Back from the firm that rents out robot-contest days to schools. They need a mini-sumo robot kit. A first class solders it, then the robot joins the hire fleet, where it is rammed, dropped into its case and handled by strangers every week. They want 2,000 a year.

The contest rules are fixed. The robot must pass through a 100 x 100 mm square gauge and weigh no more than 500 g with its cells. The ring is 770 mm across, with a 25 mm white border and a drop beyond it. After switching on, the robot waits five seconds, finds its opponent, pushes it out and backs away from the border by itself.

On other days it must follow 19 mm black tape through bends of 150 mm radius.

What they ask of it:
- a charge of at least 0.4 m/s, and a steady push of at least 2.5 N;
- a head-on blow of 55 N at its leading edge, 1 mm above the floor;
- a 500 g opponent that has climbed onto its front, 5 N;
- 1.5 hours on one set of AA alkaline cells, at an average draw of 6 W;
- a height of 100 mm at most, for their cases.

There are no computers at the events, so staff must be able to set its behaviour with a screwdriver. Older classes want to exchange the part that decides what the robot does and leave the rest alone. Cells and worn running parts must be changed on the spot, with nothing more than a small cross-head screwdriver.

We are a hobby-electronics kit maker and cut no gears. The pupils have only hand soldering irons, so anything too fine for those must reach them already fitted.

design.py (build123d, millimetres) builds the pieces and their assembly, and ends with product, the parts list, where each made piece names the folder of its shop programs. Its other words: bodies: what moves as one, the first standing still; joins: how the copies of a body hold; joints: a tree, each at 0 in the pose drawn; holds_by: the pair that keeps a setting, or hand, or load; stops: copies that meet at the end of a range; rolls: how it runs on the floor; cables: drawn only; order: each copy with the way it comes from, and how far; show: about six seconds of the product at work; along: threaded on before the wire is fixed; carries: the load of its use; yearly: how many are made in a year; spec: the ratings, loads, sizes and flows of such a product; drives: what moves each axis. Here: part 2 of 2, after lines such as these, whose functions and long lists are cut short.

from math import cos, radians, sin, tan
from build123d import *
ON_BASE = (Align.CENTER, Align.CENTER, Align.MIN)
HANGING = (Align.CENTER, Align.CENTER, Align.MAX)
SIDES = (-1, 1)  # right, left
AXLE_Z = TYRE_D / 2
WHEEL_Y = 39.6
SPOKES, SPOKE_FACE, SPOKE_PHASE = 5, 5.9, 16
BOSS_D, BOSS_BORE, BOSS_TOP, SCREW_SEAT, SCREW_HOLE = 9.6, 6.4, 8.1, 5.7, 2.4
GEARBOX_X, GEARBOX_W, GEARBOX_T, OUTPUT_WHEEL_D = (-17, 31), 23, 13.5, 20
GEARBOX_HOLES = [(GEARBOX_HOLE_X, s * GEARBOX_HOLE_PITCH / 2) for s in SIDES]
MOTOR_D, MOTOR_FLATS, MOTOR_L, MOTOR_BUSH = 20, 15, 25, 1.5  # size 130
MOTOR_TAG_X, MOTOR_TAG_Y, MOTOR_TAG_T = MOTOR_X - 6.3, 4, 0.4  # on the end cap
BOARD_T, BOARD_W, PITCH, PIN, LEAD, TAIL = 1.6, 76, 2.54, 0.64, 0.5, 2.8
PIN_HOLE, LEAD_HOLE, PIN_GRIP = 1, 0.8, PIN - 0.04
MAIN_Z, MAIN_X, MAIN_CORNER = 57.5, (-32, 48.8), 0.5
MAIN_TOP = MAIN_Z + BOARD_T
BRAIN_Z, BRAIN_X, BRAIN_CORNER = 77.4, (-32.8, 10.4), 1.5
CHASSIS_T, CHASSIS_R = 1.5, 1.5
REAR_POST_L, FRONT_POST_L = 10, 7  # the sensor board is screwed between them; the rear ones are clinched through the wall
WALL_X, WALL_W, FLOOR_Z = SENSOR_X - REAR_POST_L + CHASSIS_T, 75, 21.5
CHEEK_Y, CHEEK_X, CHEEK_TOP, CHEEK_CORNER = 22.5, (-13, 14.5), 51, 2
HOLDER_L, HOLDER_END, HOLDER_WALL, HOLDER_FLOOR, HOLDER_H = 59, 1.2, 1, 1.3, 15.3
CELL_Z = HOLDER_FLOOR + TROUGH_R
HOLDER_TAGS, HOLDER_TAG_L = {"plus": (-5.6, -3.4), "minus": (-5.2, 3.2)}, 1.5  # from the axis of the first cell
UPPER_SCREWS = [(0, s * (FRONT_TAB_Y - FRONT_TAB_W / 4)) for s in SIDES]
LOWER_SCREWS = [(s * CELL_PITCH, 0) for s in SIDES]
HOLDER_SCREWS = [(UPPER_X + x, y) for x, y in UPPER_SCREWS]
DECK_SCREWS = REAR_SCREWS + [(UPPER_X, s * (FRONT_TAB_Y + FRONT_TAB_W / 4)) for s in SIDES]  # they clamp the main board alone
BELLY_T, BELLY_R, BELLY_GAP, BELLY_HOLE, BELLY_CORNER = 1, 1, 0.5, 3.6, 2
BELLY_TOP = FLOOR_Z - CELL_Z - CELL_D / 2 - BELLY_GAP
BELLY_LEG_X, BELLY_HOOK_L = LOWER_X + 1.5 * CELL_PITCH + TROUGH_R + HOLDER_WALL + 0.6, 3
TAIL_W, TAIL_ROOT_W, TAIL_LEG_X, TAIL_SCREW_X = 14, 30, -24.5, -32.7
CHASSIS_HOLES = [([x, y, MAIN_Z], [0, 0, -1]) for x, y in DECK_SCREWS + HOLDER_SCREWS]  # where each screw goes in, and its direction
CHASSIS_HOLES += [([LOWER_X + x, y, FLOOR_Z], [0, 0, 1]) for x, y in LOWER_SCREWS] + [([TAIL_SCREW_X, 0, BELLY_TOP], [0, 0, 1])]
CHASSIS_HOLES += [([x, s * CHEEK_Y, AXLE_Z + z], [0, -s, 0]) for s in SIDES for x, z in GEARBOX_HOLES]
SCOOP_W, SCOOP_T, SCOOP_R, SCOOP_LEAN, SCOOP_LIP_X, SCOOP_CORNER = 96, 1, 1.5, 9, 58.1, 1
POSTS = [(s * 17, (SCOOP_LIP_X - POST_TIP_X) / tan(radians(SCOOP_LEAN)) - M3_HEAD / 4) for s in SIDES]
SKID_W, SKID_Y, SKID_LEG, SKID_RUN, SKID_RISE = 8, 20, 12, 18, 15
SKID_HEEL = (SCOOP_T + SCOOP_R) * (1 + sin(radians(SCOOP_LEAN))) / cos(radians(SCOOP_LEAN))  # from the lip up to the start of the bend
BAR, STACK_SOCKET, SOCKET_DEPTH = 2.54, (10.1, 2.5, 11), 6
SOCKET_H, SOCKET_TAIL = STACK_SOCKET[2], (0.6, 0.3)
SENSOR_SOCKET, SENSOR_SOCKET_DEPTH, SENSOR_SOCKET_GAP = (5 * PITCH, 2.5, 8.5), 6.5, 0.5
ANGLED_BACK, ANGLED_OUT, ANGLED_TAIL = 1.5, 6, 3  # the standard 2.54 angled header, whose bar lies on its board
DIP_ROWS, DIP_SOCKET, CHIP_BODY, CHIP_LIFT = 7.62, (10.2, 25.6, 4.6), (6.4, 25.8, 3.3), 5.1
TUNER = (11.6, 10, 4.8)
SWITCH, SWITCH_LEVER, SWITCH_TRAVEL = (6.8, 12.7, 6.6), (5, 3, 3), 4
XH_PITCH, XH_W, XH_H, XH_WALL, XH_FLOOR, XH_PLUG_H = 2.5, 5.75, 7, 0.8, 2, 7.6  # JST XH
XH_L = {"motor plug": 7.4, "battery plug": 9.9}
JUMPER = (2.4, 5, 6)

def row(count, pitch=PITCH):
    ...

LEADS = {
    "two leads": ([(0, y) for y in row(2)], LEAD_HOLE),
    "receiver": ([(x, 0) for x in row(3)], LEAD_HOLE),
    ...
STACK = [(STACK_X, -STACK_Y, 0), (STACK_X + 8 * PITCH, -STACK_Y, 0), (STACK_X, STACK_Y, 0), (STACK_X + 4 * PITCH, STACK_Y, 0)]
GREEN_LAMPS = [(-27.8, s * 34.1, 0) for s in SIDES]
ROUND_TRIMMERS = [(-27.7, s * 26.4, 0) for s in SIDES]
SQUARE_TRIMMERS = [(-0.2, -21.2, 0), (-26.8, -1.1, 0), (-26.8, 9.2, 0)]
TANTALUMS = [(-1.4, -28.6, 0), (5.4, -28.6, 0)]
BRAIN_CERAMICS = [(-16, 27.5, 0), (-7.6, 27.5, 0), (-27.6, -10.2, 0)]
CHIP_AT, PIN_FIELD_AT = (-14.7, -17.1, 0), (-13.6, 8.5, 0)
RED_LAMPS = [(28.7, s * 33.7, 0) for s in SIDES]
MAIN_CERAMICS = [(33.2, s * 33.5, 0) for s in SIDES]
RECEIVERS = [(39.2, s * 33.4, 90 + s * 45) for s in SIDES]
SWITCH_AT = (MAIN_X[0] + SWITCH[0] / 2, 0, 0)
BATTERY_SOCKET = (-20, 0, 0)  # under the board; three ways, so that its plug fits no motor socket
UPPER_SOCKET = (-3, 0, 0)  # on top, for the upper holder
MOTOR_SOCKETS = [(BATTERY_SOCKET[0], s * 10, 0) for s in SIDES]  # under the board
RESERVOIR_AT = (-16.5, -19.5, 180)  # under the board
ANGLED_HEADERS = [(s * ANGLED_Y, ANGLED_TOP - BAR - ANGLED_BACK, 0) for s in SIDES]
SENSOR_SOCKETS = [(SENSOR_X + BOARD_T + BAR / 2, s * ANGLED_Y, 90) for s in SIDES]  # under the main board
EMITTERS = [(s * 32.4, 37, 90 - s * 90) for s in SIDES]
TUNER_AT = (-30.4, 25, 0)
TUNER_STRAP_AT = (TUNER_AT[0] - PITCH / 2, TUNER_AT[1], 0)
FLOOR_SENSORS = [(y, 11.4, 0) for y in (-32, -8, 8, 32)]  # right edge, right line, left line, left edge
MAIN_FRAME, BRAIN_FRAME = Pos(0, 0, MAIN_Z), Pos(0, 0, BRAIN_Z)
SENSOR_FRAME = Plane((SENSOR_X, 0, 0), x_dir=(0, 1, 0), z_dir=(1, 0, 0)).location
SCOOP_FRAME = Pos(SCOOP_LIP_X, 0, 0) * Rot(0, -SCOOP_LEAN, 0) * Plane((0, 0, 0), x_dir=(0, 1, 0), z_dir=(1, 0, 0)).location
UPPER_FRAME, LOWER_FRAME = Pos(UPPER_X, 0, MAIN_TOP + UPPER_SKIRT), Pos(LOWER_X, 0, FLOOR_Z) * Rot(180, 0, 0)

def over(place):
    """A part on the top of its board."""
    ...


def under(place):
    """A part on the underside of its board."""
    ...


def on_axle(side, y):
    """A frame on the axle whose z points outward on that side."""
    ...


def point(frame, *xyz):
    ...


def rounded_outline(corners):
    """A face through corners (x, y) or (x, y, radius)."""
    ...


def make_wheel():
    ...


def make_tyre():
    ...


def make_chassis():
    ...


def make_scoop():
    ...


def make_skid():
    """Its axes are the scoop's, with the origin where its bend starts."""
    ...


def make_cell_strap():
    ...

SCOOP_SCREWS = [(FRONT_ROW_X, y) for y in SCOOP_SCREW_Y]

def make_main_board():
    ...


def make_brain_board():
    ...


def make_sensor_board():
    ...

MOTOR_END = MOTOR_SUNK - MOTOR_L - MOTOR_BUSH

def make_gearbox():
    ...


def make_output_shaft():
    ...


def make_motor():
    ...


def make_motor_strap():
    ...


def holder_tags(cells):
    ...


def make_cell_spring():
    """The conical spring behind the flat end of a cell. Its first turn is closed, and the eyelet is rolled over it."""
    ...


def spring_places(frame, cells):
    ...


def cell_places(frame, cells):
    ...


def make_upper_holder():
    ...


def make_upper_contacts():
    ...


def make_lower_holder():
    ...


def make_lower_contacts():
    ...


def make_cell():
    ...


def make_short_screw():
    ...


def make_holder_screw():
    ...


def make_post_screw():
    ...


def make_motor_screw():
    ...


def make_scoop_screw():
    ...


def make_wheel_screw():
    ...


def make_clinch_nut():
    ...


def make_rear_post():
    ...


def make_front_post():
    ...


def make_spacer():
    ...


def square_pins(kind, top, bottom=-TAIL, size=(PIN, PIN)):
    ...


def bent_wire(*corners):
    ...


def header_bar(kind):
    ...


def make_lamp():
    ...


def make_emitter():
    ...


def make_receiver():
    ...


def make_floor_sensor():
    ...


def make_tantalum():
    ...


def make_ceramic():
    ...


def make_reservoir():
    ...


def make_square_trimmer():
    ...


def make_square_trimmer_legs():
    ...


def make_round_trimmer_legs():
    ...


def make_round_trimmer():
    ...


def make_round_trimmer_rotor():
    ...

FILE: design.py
def make_tuner():
    with BuildPart() as tuner:
        Box(*TUNER, align=ON_BASE)
        chamfer(tuner.edges().filter_by(Axis.Z), 0.3)
        with Locations(Pos(-TUNER[0] / 2, -3, TUNER[2] / 2) * Rot(0, -90, 0)):  # adjusting screw
            Cylinder(1.1, 1.2, align=ON_BASE)
            with Locations((0, 0, 1.2)):
                Box(0.5, 3, 1.2, mode=Mode.SUBTRACT)
        for x, y in LEADS["tuner"][0]:
            add(bent_wire((x, y, -TAIL), (x, y, TUNER[2] / 2), (x, -TUNER[1] / 2, TUNER[2] / 2)))
    return tuner.part


def make_tuner_strap():
    (_, low), (_, high) = LEADS["strap"][0]
    top = TUNER[2] + LEAD / 2
    return bent_wire((0, low, -TAIL), (0, low, top), (0, high, top), (0, high, -TAIL))


def make_chip_socket():
    with BuildPart() as socket:
        Box(*DIP_SOCKET, align=ON_BASE)
        with Locations((0, 0, DIP_SOCKET[2])):
            Box(4.6, DIP_SOCKET[1], 1.4, align=HANGING, mode=Mode.SUBTRACT)
        with Locations((0, -DIP_SOCKET[1] / 2, 0)):  # notch at pin 1
            Cylinder(1.2, DIP_SOCKET[2], align=ON_BASE, mode=Mode.SUBTRACT)
        add(square_pins("chip", DIP_SOCKET[2], 1.6, (0.26, 0.46)), mode=Mode.SUBTRACT)
        add(square_pins("chip", 0, size=(0.3, 0.5)))
    return socket.part


def make_chip():
    with BuildPart() as chip:
        with BuildSketch(Plane.XY.offset(CHIP_LIFT + CHIP_BODY[2] / 2)):
            Rectangle(*CHIP_BODY[:2])
        extrude(amount=CHIP_BODY[2] / 2, both=True, taper=7)
        with Locations((0, -CHIP_BODY[1] / 2, CHIP_LIFT + CHIP_BODY[2])):  # notch at pin 1
            Cylinder(0.9, 1.2, mode=Mode.SUBTRACT)
        add(make_chip_legs(), mode=Mode.SUBTRACT)
    return chip.part


def make_chip_legs():
    out, top = DIP_ROWS / 2 + 0.15, CHIP_LIFT + CHIP_BODY[2] / 2 + 0.15
    with BuildPart(mode=Mode.PRIVATE) as legs:
        with BuildSketch(*[Plane.XZ.offset(y) for y in row(10)]):
            add(rounded_outline([(out - 0.3, DIP_SOCKET[2]), (out, DIP_SOCKET[2]), (out, top, 0.5), (out - 1.2, top), (out - 1.2, top - 0.3), (out - 0.3, top - 0.3)]))
            mirror(about=Plane.YZ)
        extrude(amount=0.7, both=True)
        add(square_pins("chip", DIP_SOCKET[2], 1.6, (0.3, 0.5)))
    return legs.part


def make_pin_field_bar():
    return header_bar("pin field")


def make_pin_field_pins():
    return square_pins("pin field", BAR + JUMPER[2])


def make_jumper():
    with BuildPart() as jumper:
        Box(*JUMPER, align=ON_BASE)
        with Locations((0, 0, JUMPER[2])):
            Box(1.4, JUMPER[1] - 1, 1.2, align=HANGING, mode=Mode.SUBTRACT)
        add(square_pins("two leads", JUMPER[2], 0, (PIN_GRIP, PIN_GRIP)), mode=Mode.SUBTRACT)
    return jumper.part


def make_stack_header_bar():
    return header_bar("four pins")


def make_stack_header_pins():
    return square_pins("four pins", BRAIN_Z - MAIN_TOP - SOCKET_H + SOCKET_DEPTH)


def socket_strip(kind, size, depth, tails, mode):
    height = size[2]
    with BuildPart() as socket:
        Box(*size, align=ON_BASE)
        add(square_pins(kind, height, height - depth, (PIN_GRIP, PIN_GRIP)), mode=Mode.SUBTRACT)
        with BuildSketch(Plane.XY.offset(height)):  # lead-ins
            with Locations(*LEADS[kind][0]):
                Rectangle(PIN + 0.9, PIN + 0.9)
        extrude(amount=-0.45, taper=45, mode=Mode.SUBTRACT)
        add(tails, mode=mode)
    return socket.part


def make_stack_socket():
    return socket_strip("four pins", STACK_SOCKET, SOCKET_DEPTH, square_pins("four pins", 0, size=SOCKET_TAIL), Mode.ADD)


def make_sensor_socket():
    return socket_strip("five pins", SENSOR_SOCKET, SENSOR_SOCKET_DEPTH, make_sensor_socket_contacts(), Mode.SUBTRACT)


def make_sensor_socket_contacts():
    """Their tails, with the solder joints that stand on the main board's front edge"""
    with BuildPart(mode=Mode.PRIVATE) as contacts:
        add(square_pins("five pins", SENSOR_SOCKET[2] - SENSOR_SOCKET_DEPTH - 0.5, size=SOCKET_TAIL))
        with Locations(*[(x, y, -BOARD_T) for x, y in LEADS["five pins"][0]]):
            Cone(PIN / 2, PIN_HOLE / 2 + 0.35, 0.9, align=HANGING)
    return contacts.part


def make_angled_header_bar():
    return header_bar("five pins")


def make_angled_header_pins():
    out, end = (BAR + PIN) / 2, ANGLED_BACK + BAR + ANGLED_OUT
    with BuildPart() as pins:
        with BuildSketch(*[Plane.YZ.offset(x) for x, _ in LEADS["five pins"][0]]):
            add(rounded_outline([(-PIN / 2, -ANGLED_TAIL), (PIN / 2, -ANGLED_TAIL), (PIN / 2, out - PIN), (end, out - PIN), (end, out), (-PIN / 2, out, PIN)]))
        extrude(amount=PIN / 2, both=True)
    return pins.part


def make_switch():
    with BuildPart() as switch:
        Box(*SWITCH, align=ON_BASE)
        with Locations((-SWITCH[0] / 2, 0, SWITCH[2] / 2)):
            Box(1.5, SWITCH_LEVER[1] + SWITCH_TRAVEL, SWITCH_LEVER[2] + 0.1, align=(Align.MIN, Align.CENTER, Align.CENTER), mode=Mode.SUBTRACT)
        with Locations((1.5 - SWITCH[0] / 2, 0, SWITCH[2] / 2)):  # track of the slider
            Box(2.1, SWITCH_LEVER[1] + SWITCH_TRAVEL + 3, SWITCH_LEVER[2] + 1.6, align=(Align.MIN, Align.CENTER, Align.CENTER), mode=Mode.SUBTRACT)
        add(square_pins("switch", 0, size=(0.6, 1.1)))
    return switch.part


def make_switch_lever():
    with BuildPart() as lever:
        with Locations((1.55 - SWITCH[0] / 2, SWITCH_TRAVEL / 2, SWITCH[2] / 2)):  # switched on
            Box(SWITCH_LEVER[0] + 1.5, *SWITCH_LEVER[1:], align=(Align.MAX, Align.CENTER, Align.CENTER))
            Box(2, SWITCH_LEVER[1] + 2.8, SWITCH_LEVER[2] + 1.5, align=(Align.MIN, Align.CENTER, Align.CENTER))
    return lever.part


def xh_plug(kind):
    width, length = XH_W - 2 * XH_WALL, XH_L[kind] - 2 * XH_WALL
    with BuildPart(mode=Mode.PRIVATE) as plug:
        with Locations((0, 0, XH_FLOOR)):
            Box(width, length, XH_PLUG_H, align=ON_BASE)
            with Locations(*[(-width / 2, s * (length / 2 - 1.1), 0) for s in SIDES]):  # keys
                Box(XH_WALL, 0.9, XH_PLUG_H, align=(Align.MAX, Align.CENTER, Align.MIN))
        add(square_pins(kind, XH_H - 1, XH_FLOOR, (PIN_GRIP, PIN_GRIP)), mode=Mode.SUBTRACT)
        with Locations(*[(x, y, XH_FLOOR + XH_PLUG_H) for x, y in LEADS[kind][0]]):  # mouths for the wires
            Box(2, 1.8, 2, align=HANGING, mode=Mode.SUBTRACT)
    return plug.part


def xh_socket(kind):
    with BuildPart() as socket:
        Box(XH_W, XH_L[kind], XH_H, align=ON_BASE)
        add(xh_plug(kind), mode=Mode.SUBTRACT)
        add(square_pins(kind, XH_H - 1))
    return socket.part


def make_motor_plug():
    return xh_plug("motor plug")


def make_motor_socket():
    return xh_socket("motor plug")


def make_battery_plug():
    return xh_plug("battery plug")


def make_battery_socket():
    return xh_socket("battery plug")


# ---------------------------------------------------------------- assembly

MOTOR_FRAMES = [on_axle(s, CHEEK_Y) for s in SIDES]
SHAFT_FRAMES = [frame * Rot(0, 0, SPOKE_PHASE) for frame in MOTOR_FRAMES]
WHEEL_FRAMES = [on_axle(s, WHEEL_Y) * Rot(0, 0, SPOKE_PHASE) for s in SIDES]
BATTERY_PLACES = [under(BATTERY_SOCKET), over(UPPER_SOCKET)]  # lower holder, upper holder

if __name__ == "__main__":
    wheel, tyre, wheel_screw = make_wheel(), make_tyre(), make_wheel_screw()
    gearbox, motor, motor_strap, output_shaft, motor_screw = make_gearbox(), make_motor(), make_motor_strap(), make_output_shaft(), make_motor_screw()
    short_screw, holder_screw, scoop_screw, spacer, cell, cell_spring = make_short_screw(), make_holder_screw(), make_scoop_screw(), make_spacer(), make_cell(), make_cell_spring()
    lamp, emitter, receiver, floor_sensor, tantalum, ceramic = make_lamp(), make_emitter(), make_receiver(), make_floor_sensor(), make_tantalum(), make_ceramic()
    square_trimmer, square_trimmer_legs = make_square_trimmer(), make_square_trimmer_legs()
    round_trimmer, round_trimmer_legs, round_trimmer_rotor = make_round_trimmer(), make_round_trimmer_legs(), make_round_trimmer_rotor()
    stack_bar, stack_pins, stack_socket, jumper = make_stack_header_bar(), make_stack_header_pins(), make_stack_socket(), make_jumper()
    angled_bar, angled_pins, motor_socket, motor_plug = make_angled_header_bar(), make_angled_header_pins(), make_motor_socket(), make_motor_plug()
    sensor_socket, sensor_socket_contacts, battery_socket, battery_plug = make_sensor_socket(), make_sensor_socket_contacts(), make_battery_socket(), make_battery_plug()
    clinch_nut, rear_post, front_post, post_screw, skid = make_clinch_nut(), make_rear_post(), make_front_post(), make_post_screw(), make_skid()
    assembly = Compound(children=[
        Location() * make_chassis(),  # Chassis-1
        SCOOP_FRAME * make_scoop(),  # Scoop-1
        *[SCOOP_FRAME * Pos(s * SKID_Y, SKID_HEEL, 0) * skid for s in SIDES],  # Skid
        Location() * make_cell_strap(),  # Cell strap-1
        MAIN_FRAME * make_main_board(),  # Main board-1
        BRAIN_FRAME * make_brain_board(),  # Brain board-1
        SENSOR_FRAME * make_sensor_board(),  # Sensor board-1
        *[frame * wheel for frame in WHEEL_FRAMES],  # Wheel
        *[frame * tyre for frame in WHEEL_FRAMES],  # Tyre
        *[frame * Pos(0, 0, SCREW_SEAT) * wheel_screw for frame in WHEEL_FRAMES],  # Wheel screw
        *[frame * gearbox for frame in MOTOR_FRAMES],  # Gearbox
        *[frame * motor for frame in MOTOR_FRAMES],  # Motor
        *[frame * motor_strap for frame in MOTOR_FRAMES],  # Motor strap
        *[frame * output_shaft for frame in SHAFT_FRAMES],  # Output shaft
        *[frame * Pos(x, y, GEARBOX_T) * motor_screw for frame in MOTOR_FRAMES for x, y in GEARBOX_HOLES],  # Motor screw
        *[Pos(x, y, MAIN_TOP) * scoop_screw for x, y in SCOOP_SCREWS],  # Scoop screw
        *[Pos(x, y, MAIN_TOP) * short_screw for x, y in DECK_SCREWS],  # Short screw
        *[LOWER_FRAME * Pos(x, y, HOLDER_FLOOR) * short_screw for x, y in LOWER_SCREWS],  # Short screw
        Pos(TAIL_SCREW_X, 0, BELLY_TOP - BELLY_T) * Rot(180, 0, 0) * short_screw,  # Short screw-7
        *[Plane(at, z_dir=way).location * Pos(0, 0, CHASSIS_T) * clinch_nut for at, way in CHASSIS_HOLES],  # Clinch nut
        *[SENSOR_FRAME * Pos(x, y, -REAR_POST_L) * rear_post for x, y in POSTS],  # Rear post
        *[SENSOR_FRAME * Pos(x, y, BOARD_T) * front_post for x, y in POSTS],  # Front post
        *[SENSOR_FRAME * Pos(x, y, BOARD_T + FRONT_POST_L) * post_screw for x, y in POSTS],  # Post screw
        *[Pos(x, y, MAIN_TOP) * spacer for x, y in HOLDER_SCREWS],  # Spacer
        *[UPPER_FRAME * Pos(x, y, HOLDER_FLOOR) * holder_screw for x, y in UPPER_SCREWS],  # Holder screw
        UPPER_FRAME * make_upper_holder(),  # Upper holder-1
        UPPER_FRAME * make_upper_contacts(),  # Upper contacts-1
        *[place * cell_spring for place in spring_places(UPPER_FRAME, 2)],  # Upper spring
        LOWER_FRAME * make_lower_holder(),  # Lower holder-1
        LOWER_FRAME * make_lower_contacts(),  # Lower contacts-1
        *[place * cell_spring for place in spring_places(LOWER_FRAME, 4)],  # Lower spring
        *[place * cell for place in cell_places(UPPER_FRAME, 2) + cell_places(LOWER_FRAME, 4)],  # Cell
        *[MAIN_FRAME * over(place) * lamp for place in RED_LAMPS],  # Red lamp
        *[MAIN_FRAME * over(place) * receiver for place in RECEIVERS],  # Infrared receiver
        *[MAIN_FRAME * over(place) * ceramic for place in MAIN_CERAMICS],  # Bypass capacitor
        *[MAIN_FRAME * over(place) * stack_socket for place in STACK],  # Stack socket
        MAIN_FRAME * over(SWITCH_AT) * make_switch(),  # Power switch-1
        MAIN_FRAME * over(SWITCH_AT) * make_switch_lever(),  # Switch lever-1
        MAIN_FRAME * under(RESERVOIR_AT) * make_reservoir(),  # Reservoir capacitor-1
        *[MAIN_FRAME * under(place) * motor_socket for place in MOTOR_SOCKETS],  # Motor socket
        *[MAIN_FRAME * under(place) * motor_plug for place in MOTOR_SOCKETS],  # Motor plug
        *[MAIN_FRAME * place * battery_socket for place in BATTERY_PLACES],  # Battery socket
        *[MAIN_FRAME * place * battery_plug for place in BATTERY_PLACES],  # Battery plug
        *[MAIN_FRAME * under(place) * sensor_socket for place in SENSOR_SOCKETS],  # Sensor socket
        *[MAIN_FRAME * under(place) * sensor_socket_contacts for place in SENSOR_SOCKETS],  # Sensor socket contacts
        *[BRAIN_FRAME * over(place) * lamp for place in GREEN_LAMPS],  # Green lamp
        *[BRAIN_FRAME * over(place) * tantalum for place in TANTALUMS],  # Tantalum capacitor
        *[BRAIN_FRAME * over(place) * ceramic for place in BRAIN_CERAMICS[:2]],  # Timing capacitor
        BRAIN_FRAME * over(BRAIN_CERAMICS[2]) * ceramic,  # Bypass capacitor-3
        *[BRAIN_FRAME * over(place) * square_trimmer for place in SQUARE_TRIMMERS],  # Square trimmer
        *[BRAIN_FRAME * over(place) * square_trimmer_legs for place in SQUARE_TRIMMERS],  # Square trimmer legs
        *[BRAIN_FRAME * over(place) * round_trimmer for place in ROUND_TRIMMERS],  # Round trimmer
        *[BRAIN_FRAME * over(place) * round_trimmer_legs for place in ROUND_TRIMMERS],  # Round trimmer legs
        *[BRAIN_FRAME * over(place) * round_trimmer_rotor for place in ROUND_TRIMMERS],  # Round trimmer rotor
        BRAIN_FRAME * over(CHIP_AT) * make_chip_socket(),  # Chip socket-1
        BRAIN_FRAME * over(CHIP_AT) * make_chip(),  # Logic chip-1
        BRAIN_FRAME * over(CHIP_AT) * make_chip_legs(),  # Logic chip legs-1
        BRAIN_FRAME * over(PIN_FIELD_AT) * make_pin_field_bar(),  # Pin field bar-1
        BRAIN_FRAME * over(PIN_FIELD_AT) * make_pin_field_pins(),  # Pin field pins-1
        *[BRAIN_FRAME * over(PIN_FIELD_AT) * Pos(x, -PITCH / 2, BAR) * jumper for x in row(4)],  # Jumper
        *[BRAIN_FRAME * under(place) * stack_bar for place in STACK],  # Stack header bar
        *[BRAIN_FRAME * under(place) * stack_pins for place in STACK],  # Stack header pins
        *[SENSOR_FRAME * over(place) * Pos(0, ANGLED_BACK, BAR / 2) * Rot(-90, 0, 0) * angled_bar for place in ANGLED_HEADERS],  # Angled header bar
        *[SENSOR_FRAME * over(place) * angled_pins for place in ANGLED_HEADERS],  # Angled header pins
        *[SENSOR_FRAME * over(place) * emitter for place in EMITTERS],  # Infrared emitter
        *[SENSOR_FRAME * over(place) * floor_sensor for place in FLOOR_SENSORS],  # Floor sensor
        SENSOR_FRAME * over(TUNER_AT) * make_tuner(),  # Tuning trimmer-1
        SENSOR_FRAME * over(TUNER_STRAP_AT) * make_tuner_strap(),  # Wire link-1
    ])


def copies(piece, count, first=1):
    return [f"{piece}-{k}" for k in range(first, first + count)]


def bought(name, material, finish, grams, **more):
    return {"bought": name, "material": material, "finish": finish, "grams": grams, **more}


def lead(colour, *way):
    """A 24 AWG lead through (point, direction) pairs on the body."""
    return {"d": 1.3, "finish": f"{colour} plastic", "through": [["body", at, heading] for at, heading in way]}


def plug_mouth(kind, place, pin):
    return point(MAIN_FRAME * place, *LEADS[kind][0][pin], XH_FLOOR + XH_PLUG_H - 2)


def holder_tag(frame, cells, pole):
    x, z = holder_tags(cells)[pole]
    return point(frame, x, -HOLDER_L / 2 - HOLDER_TAG_L, CELL_Z + z)


def motor_lead(colour, unit, pin):
    tag = point(MOTOR_FRAMES[unit], MOTOR_TAG_X - MOTOR_TAG_T / 2, (1 - 2 * pin) * MOTOR_TAG_Y, MOTOR_END + MOTOR_BUSH / 2)
    x, y, z = plug_mouth("motor plug", under(MOTOR_SOCKETS[unit]), pin)
    return lead(colour, (tag, [-1, 0, 0]), ([x + 8, y, AXLE_Z + 2], [-1, 0, 0]), ([x, y, z - 3], UP), ([x, y, z], UP))


def lower_lead(colour, pole):
    tag, (x, y, z) = holder_tag(LOWER_FRAME, 4, pole), plug_mouth("battery plug", BATTERY_PLACES[0], 2 * pole)
    return lead(colour, (tag, [0, 1, 0]), ([tag[0] - 3 * pole, tag[1] + 4 + 2 * pole, FLOOR_Z + 1], UP), ([x - 3 * pole, CHEEK_Y, FLOOR_Z + 7], [0, -1, 0]), ([x, y, z - 8], UP), ([x, y, z], UP))


def upper_lead(colour, pole, *loop):
    """Down the holder's end, in under it behind the red lamp, and out at its back to the plug."""
    x, y, z = plug_mouth("battery plug", BATTERY_PLACES[1], 2 * pole)
    beneath = [([20 + 1.5 * pole, -19 + pole, MAIN_TOP + 3], [-0.2, 1, 0.1]), ([19 + 2 * pole, -9 + 3 * pole, MAIN_TOP + 3], [-0.2, 1, 0]), ([11, y, MAIN_TOP + 2.5], BEHIND)]
    return lead(colour, (holder_tag(UPPER_FRAME, 2, pole), [-0.3, -1, -0.3]), *loop, *beneath, ([x + 8.4, y, z + 1], UP), ([x + 4.2, y, z + 6], BEHIND), ([x, y, z + 2], DOWN), ([x, y, z], DOWN))


def put(names, way, travel=20):
    return {"put": names, "from": way, "travel": travel}


def in_turn(names, way, travel=20):
    return [put([name], way, travel) for name in names]


def units(count, *pieces):
    return [[f"{piece}-{k}" for piece in pieces] for k in range(1, count + 1)]


UP, DOWN, AHEAD, BEHIND, OUTWARD = [0, 0, 1], [0, 0, -1], [1, 0, 0], [-1, 0, 0], [[0, s, 0] for s in SIDES]
GEAR_MOTOR = "GM2 gear motor 224:1 with RM2 brushed motor, 6 V, 120 rpm, offset double-flat shaft, slip clutch 0.35 N m"
UPPER_HOLDER, LOWER_HOLDER = "battery holder 2 x AA, 59 x 31 x 20, 3 V, springs of 9 free length", "battery holder 4 x AA, 59 x 61 x 15, 6 V, springs of 9 free length"
SLIDE_SWITCH = "slide switch SPDT, right angle, 12.7 x 6.8, 4 mm travel, 3 A 30 V"
SQUARE, ROUND = "enclosed trimmer potentiometer 500k, 7 mm square", "trimmer potentiometer RM065 1M"
LOGIC, FIELD = "74HC240 octal inverter, DIP-20", "pin header 3x4, 2.54 mm pitch, straight"
STACKING, ANGLED, STRIP = "long pin header 1x4, 2.54 mm pitch", "pin header 1x5, 2.54 mm pitch, angled", "socket strip 1x5, 2.54 mm pitch, 8.5 mm high"
ON_MAIN_TOP = copies("Bypass capacitor", 2) + copies("Red lamp", 2) + copies("Infrared receiver", 2) + copies("Stack socket", 4) + ["Battery socket-2"]
ON_MAIN_UNDERSIDE = copies("Motor socket", 2) + copies("Sensor socket contacts", 2) + ["Battery socket-1", "Reservoir capacitor-1"]
ON_BRAIN = copies("Timing capacitor", 2) + ["Bypass capacitor-3", "Chip socket-1"] + copies("Tantalum capacitor", 2) + copies("Green lamp", 2)
ON_SENSOR = ["Tuning trimmer-1"] + copies("Floor sensor", 4) + copies("Infrared emitter", 2)
WHEELS = ["right wheel", "left wheel"]

product = {
    "name": "Mini-sumo robot",
    "yearly": 2000,
    "pieces": {
        "Chassis": {"folder": "chassis", "material": "steel DC01", "finish": "zinc steel"},
        "Scoop": {"folder": "scoop", "material": "structural steel S355", "finish": "#2b2c2e paint"},
        "Skid": {"folder": "skid", "material": "structural steel S355", "finish": "#2b2c2e paint"},
        "Cell strap": {"folder": "cell_strap", "material": "aluminium 5052-H32", "finish": "aluminium"},
        "Main board": {"folder": "main_board", "material": "FR4", "finish": "#b5382c plastic"},
        "Brain board": {"folder": "brain_board", "material": "FR4", "finish": "#b5382c plastic"},
        "Sensor board": {"folder": "sensor_board", "material": "FR4", "finish": "#b5382c plastic"},
        "Wheel": {"folder": "wheel", "material": "ABS", "finish": "#2a55a0 plastic"},
        "Tyre": {"folder": "tyre", "material": "rubber NR", "finish": "black rubber"},
        "Gearbox": bought(GEAR_MOTOR, "abs", "black plastic", 12),
        "Motor": bought(GEAR_MOTOR, "zinc steel", "zinc steel", 18),
        "Motor strap": bought(GEAR_MOTOR, "pc", "clear", 0.4, flexible=True),
        "Output shaft": bought(GEAR_MOTOR, "nylon", "white plastic", 1.6),
        "Wheel screw": {"bought": "TAPPING 2.2x8"},  # turns with the shaft and is gripped by its nylon; the flats carry the torque
        # The M3 screws are bought with a dry nylon locking patch, since liquid thread lock cracks the ABS gearboxes
        "Motor screw": {"bought": "ISO7045 M3x18"},
        "Short screw": {"bought": "ISO7045 M3x6"},
        "Holder screw": {"bought": "ISO7045 M3x12"},  # run down to 0.1 N m only, on the holder's plastic floor
        "Post screw": {"bought": "ISO7045 M3x12"},
        "Scoop screw": {"bought": "TAPPING 2.9x6.5"},
        "Clinch nut": {"bought": "CLINCH M3"},
        "Rear post": {"bought": "STANDOFF M3x10"},
        "Front post": bought("aluminium round spacer M3 x 7, plain, outside 6", "aluminium", "black paint", 0.4),
        "Spacer": bought("round spacer M3 x 5, bore 3.2, outside 6, nylon", "nylon", "black plastic", 0.1),
        "Upper holder": bought(UPPER_HOLDER, "pp", "black plastic", 5),
        "Upper contacts": bought(UPPER_HOLDER, "brass", "nickel", 0.9),
        "Upper spring": bought(UPPER_HOLDER, "spring steel", "nickel", 0.35, flexible=True),
        "Lower holder": bought(LOWER_HOLDER, "pp", "black plastic", 9.5),
        "Lower contacts": bought(LOWER_HOLDER, "brass", "nickel", 1.8),
        "Lower spring": bought(LOWER_HOLDER, "spring steel", "nickel", 0.35, flexible=True),
        "Cell": {"bought": "CELL AA", "finish": "black paint", "grams": 23.5},
        "Red lamp": bought("lamp LED red, 5 mm, 2 V 2 mA", "epoxy", "#c8281e plastic", 0.3),
        "Green lamp": bought("lamp LED green, 5 mm, 2 V 6 mA", "epoxy", "#7cc4a0 plastic", 0.3),
        "Infrared emitter": bought("infrared LED 940 nm, 5 mm, 1.3 V 20 mA", "epoxy", "clear", 0.3),
        "Infrared receiver": bought("infrared receiver TSSP58038, 38 kHz, 5 V, for a steady carrier", "epoxy", "black plastic", 0.4),
        "Floor sensor": bought("reflective sensor QRD1114", "epoxy", "black plastic", 0.3),
        "Bypass capacitor": bought("ceramic capacitor 100 nF 50 V", "ceramic", "#d2a93c plastic", 0.15),
        "Timing capacitor": bought("ceramic capacitor 1 uF 50 V", "ceramic", "#d2a93c plastic", 0.15),
        "Tantalum capacitor": bought("tantalum capacitor 22 uF 16 V", "epoxy", "#d2a93c plastic", 0.3),
        "Reservoir capacitor": bought("electrolytic capacitor 470 uF 16 V, 8 x 11.5", "aluminium", "black plastic", 1),
        "Square trimmer": bought(SQUARE, "pbt", "white plastic", 0.5),
        "Square trimmer legs": bought(SQUARE, "brass", "tin", 0.05),
        "Round trimmer": bought(ROUND, "ceramic", "white plastic", 0.15),
        "Round trimmer legs": bought(ROUND, "brass", "tin", 0.03),
        "Round trimmer rotor": bought(ROUND, "nylon", "#4a6ed0 plastic", 0.1),
        "Tuning trimmer": bought("multi-turn trimmer potentiometer 10k, lying", "pbt", "#1f5fa8 plastic", 0.9),
        "Wire link": bought("preformed wire link 0.5 mm, 14 mm pitch, tinned", "copper", "tin", 0.05),  # bent by hand over the tuning trimmer
        "Chip socket": bought("IC socket DIP-20", "pbt", "black plastic", 1.2),
        "Logic chip": bought(LOGIC, "epoxy", "black plastic", 1),
        "Logic chip legs": bought(LOGIC, "copper", "tin", 0.3),
        "Pin field bar": bought(FIELD, "pbt", "black plastic", 0.25),
        "Pin field pins": bought(FIELD, "brass", "tin", 0.45),

        "Jumper": bought("jumper shunt 2.54 mm", "pbt", "black plastic", 0.12),
        "Stack header bar": bought(STACKING, "pbt", "black plastic", 0.08),
        "Stack header pins": bought(STACKING, "brass", "tin", 0.22),
        "Stack socket": bought("tall socket strip 1x4, 2.54 mm pitch, 11 mm high", "pbt", "black plastic", 0.35),
        "Sensor socket": bought(STRIP, "pbt", "black plastic", 0.17),
        "Sensor socket contacts": bought(STRIP, "brass", "tin", 0.08),
        "Angled header bar": bought(ANGLED, "pbt", "black plastic", 0.1),
        "Angled header pins": bought(ANGLED, "brass", "tin", 0.28),
        "Power switch": bought(SLIDE_SWITCH, "zinc steel", "zinc steel", 1.3),
        "Switch lever": bought(SLIDE_SWITCH, "pom", "black plastic", 0.15),
        "Motor socket": bought("JST XH socket B2B-XH-A, 2 pins, 3 A", "nylon", "white plastic", 0.25),
        "Motor plug": bought("JST XH plug XHP-2 with crimp contacts, 3 A", "nylon", "white plastic", 0.2),
        "Battery socket": bought("JST XH socket B3B-XH-A, 3 pins, 3 A", "nylon", "white plastic", 0.35),
        "Battery plug": bought("JST XH plug XHP-3 with crimp contacts, 3 A", "nylon", "white plastic", 0.25),
    },
    "bodies": {
        "body": ["Chassis-1"],
        **{name: unit for name, unit in zip(WHEELS, units(2, "Wheel", "Tyre", "Wheel screw", "Output shaft"))},
        "switch": ["Switch lever-1"],
    },
    "joins": [
        *[[nut, "Chassis-1", "press"] for nut in copies("Clinch nut", len(CHASSIS_HOLES)) + copies("Rear post", 2)],
        *[[skid, "Scoop-1", "weld"] for skid in copies("Skid", 2)],  # one spot weld each, with lip and heel on a flat plate
        *[[*pair, "press"] for pair in units(2, "Tyre", "Wheel")],  # stretched over the rim and its bead
        *[[*pair, "press"] for pair in units(4, "Stack header pins", "Stack header bar") + units(2, "Angled header pins", "Angled header bar") + units(1, "Pin field pins", "Pin field bar")],
        # Plugs, headers, the chip and the jumpers are plugged into spring contacts, and come out by hand
        *[[*pair, "press"] for pair in units(2, "Motor plug", "Motor socket") + units(2, "Battery plug", "Battery socket")],
        *[[*pair, "press"] for pair in units(4, "Stack header pins", "Stack socket") + units(2, "Angled header pins", "Sensor socket")],
        ["Logic chip legs-1", "Chip socket-1", "press"],
        *[[jumper, "Pin field pins-1", "press"] for jumper in copies("Jumper", 4)],
        # Each cell is pushed back against its spring, which then keeps its cap under the holder's lip
        *[[cell, "Upper holder-1", "snap"] for cell in copies("Cell", 2)],
        *[[cell, "Lower holder-1", "snap"] for cell in copies("Cell", 4, 3)],
        *[[part, "Main board-1", "solder"] for part in ON_MAIN_TOP + ON_MAIN_UNDERSIDE + ["Power switch-1"]],
        *[[part, "Brain board-1", "solder"] for part in ON_BRAIN + copies("Square trimmer legs", 3) + copies("Round trimmer legs", 2) + ["Pin field pins-1"] + copies("Stack header pins", 4)],
        *[[part, "Sensor board-1", "solder"] for part in ON_SENSOR + ["Wire link-1"] + copies("Angled header pins", 2)],
    ],
    "joints": [
        *[{"name": name, "type": "hinge", "on": "body", "moves": name, "at": [0, s * WHEEL_Y, AXLE_Z], "axis": [0, 1, 0]} for name, s in zip(WHEELS, SIDES)],
        {"name": "power off", "type": "slide", "on": "body", "moves": "switch", "at": [MAIN_X[0], SWITCH_TRAVEL / 2, MAIN_TOP + SWITCH[2] / 2], "axis": [0, -1, 0],
         "range": [0, SWITCH_TRAVEL], "holds_by": ["Switch lever-1", "Power switch-1"]},  # by the switch's own detent
    ],
    "stops": [{"joint": "power off", "at": at, "between": ["Switch lever-1", "Power switch-1"]} for at in (0, SWITCH_TRAVEL)],
    # 720 deg/s is the charge, with the opponent in both eyes. It searches, meets the ring's edge and follows a line at about 420 deg/s.
    "drives": [{"joint": name, "by": pair, "rated": 0.09, "peak": 0.35, "speed": 720} for name, pair in zip(WHEELS, units(2, "Gearbox", "Output shaft"))],
    "rolls": {"along": AHEAD, "wheels": [[name, tyre] for name, tyre in zip(WHEELS, copies("Tyre", 2))]},
    # Battery rail, 9 V, 1.1 A pushing and 2.4 A at most: the two holders in series, each on an XH plug, through a 2 A resettable fuse, the slide
    # switch and a MOSFET against reversed cells to the two motor bridges, and through a Schottky diode and 470 uF to the low-drop regulator.
    # Logic rail, 5 V, 0.15 A: the regulator on the main board, through the stack headers to the brain board and the angled headers to the sensor board.
    # Right and left motor, 0.6 A each pushing: a DRV8231A each (3.7 A peak, 0.6 ohm), which limits starts and reversals to 1.5 A and loses 0.3 W in
    # a push, by two leads and an XH plug. The bridges are pulsed at 26 kHz, half of the time to search and three quarters (6 V) to charge.
    # Plus on the red lead turns a shaft clockwise, seen from its wheel, so the left bridge's inputs are crossed. The motors have no brake and no encoder.
    # Two infrared receivers on the main board: to the brain board's steering gates, through the stack headers.
    # Two infrared emitters: the CMOS 555 on the sensor board. Two edge sensors: to the brain board's back-up timers, which overrule the steering.
    # Two line sensors: by the jumpers to the steering gates, in place of the receivers. All four pass both kinds of header.
    "cables": [
        upper_lead("red", 0, ([14.5, -32.5, 65.8], [1, 0, -0.4]), ([20, -32.3, 63], [1, 0.1, -0.6]), ([23, -29, 60.2], [0, 1, 0])),
        upper_lead("black", 1, ([10.5, -34.5, 70], [-0.2, -0.2, -1]), ([14.5, -35.2, 64.3], [1, 0, -0.3]), ([21, -34.3, 62], [1, 0.4, -0.4]), ([24.6, -29, 60.2], [0, 1, 0])),
        lower_lead("red", 0), lower_lead("black", 1),
        *[motor_lead(colour, unit, pin) for unit in range(2) for pin, colour in enumerate(("red", "black"))],
    ],
    "order": [
        put(["Chassis-1"], UP),
        *[put([nut], way, 6) for nut, (_, way) in zip(copies("Clinch nut", len(CHASSIS_HOLES)), CHASSIS_HOLES)],
        put(copies("Rear post", 2), BEHIND, 12),
        put(["Lower holder-1", "Lower contacts-1"] + copies("Lower spring", 4), DOWN),
        put(copies("Short screw", 2, 5), DOWN),
        *[put(unit, way, 40) for unit, way in zip(units(2, "Gearbox", "Motor", "Motor strap", "Output shaft"), OUTWARD)],
        *[put(copies("Motor screw", 2, first), way, 25) for first, way in zip((1, 3), OUTWARD)],
        {"group": "sensor bar", "steps": [
            put(["Sensor board-1"], AHEAD), put(ON_SENSOR, AHEAD), put(["Wire link-1"], AHEAD),
            *[put(unit, AHEAD) for unit in units(2, "Angled header bar", "Angled header pins")]]},
        put(["@sensor bar"], AHEAD), put(copies("Front post", 2), AHEAD), put(copies("Post screw", 2), AHEAD),
        {"group": "deck", "steps": [put(["Main board-1"], UP), *in_turn(ON_MAIN_TOP, UP), put(["Power switch-1", "Switch lever-1"], UP), put(ON_MAIN_UNDERSIDE + copies("Sensor socket", 2), DOWN)]},
        put(["@deck"], UP, 40),
        put(copies("Short screw", 4), UP),
        put(copies("Motor plug", 2) + ["Battery plug-1"], DOWN, 10),
        {"group": "scoop with skids", "steps": [put(["Scoop-1"], AHEAD), put(copies("Skid", 2), BEHIND)]},
        put(["@scoop with skids"], AHEAD, 30),
        put(copies("Scoop screw", 3), UP),
        put(copies("Spacer", 2), UP),
        put(["Upper holder-1", "Upper contacts-1"] + copies("Upper spring", 2), UP),
        put(copies("Holder screw", 2), UP),
        put(["Battery plug-2"], UP),
        *[step for (wheel_copy, tyre_copy, screw_copy), name, way in zip(units(2, "Wheel", "Tyre", "Wheel screw"), WHEELS, OUTWARD) for step in (
            {"group": f"{name} with tyre", "steps": [put([wheel_copy], way), put([tyre_copy], way)]}, put([f"@{name} with tyre"], way), put([screw_copy], way))],
        {"group": "brain", "steps": [
            put(["Brain board-1"], UP), put(ON_BRAIN, UP),
            *[put(unit, UP) for unit in units(3, "Square trimmer", "Square trimmer legs") + units(2, "Round trimmer", "Round trimmer legs", "Round trimmer rotor")],
            put(["Pin field bar-1", "Pin field pins-1"], UP),
            *[put(unit, DOWN) for unit in units(4, "Stack header bar", "Stack header pins")],
            put(["Logic chip-1", "Logic chip legs-1"], UP), *in_turn(copies("Jumper", 4), UP)]},
        put(["@brain"], UP),
        *in_turn(copies("Cell", 2), UP),
        *in_turn(copies("Cell", 4, 3), DOWN),
        {"put": ["Cell strap-1"], "path": [[BELLY_HOOK_L - 0.3, 0, 0], [0, 0, -25]]},
        put(["Short screw-7"], DOWN),
    ],
    "show": [
        {"move": {"power off": SWITCH_TRAVEL}, "seconds": 0.3},
        {"move": {"power off": 0}, "seconds": 0.4},
        {"light": True, "seconds": 0.6},
        {"move": {"roll": 260}, "seconds": 1.6},
        {"move": {"roll": 60}, "seconds": 1.3},
        {"move": {"roll": 420}, "seconds": 1.8},
    ],
    "carries": [{"on": ["Scoop-1"], "newtons": 5}],  # a 500 g opponent that has ridden up the scoop
    # The mass is an estimate, with cells; the class allows 500 g on a plan of 100 x 100.
    "spec": {"grams": 430, "size": [96, 96, 89], "volts": 9, "watts": 6, "run_hours": 1.5,
             "loads": [{"on": "Scoop-1", "newtons": 55, "way": BEHIND, "at": [SCOOP_LIP_X, 0, 1]}]},  # two robots that meet head on at full speed
}
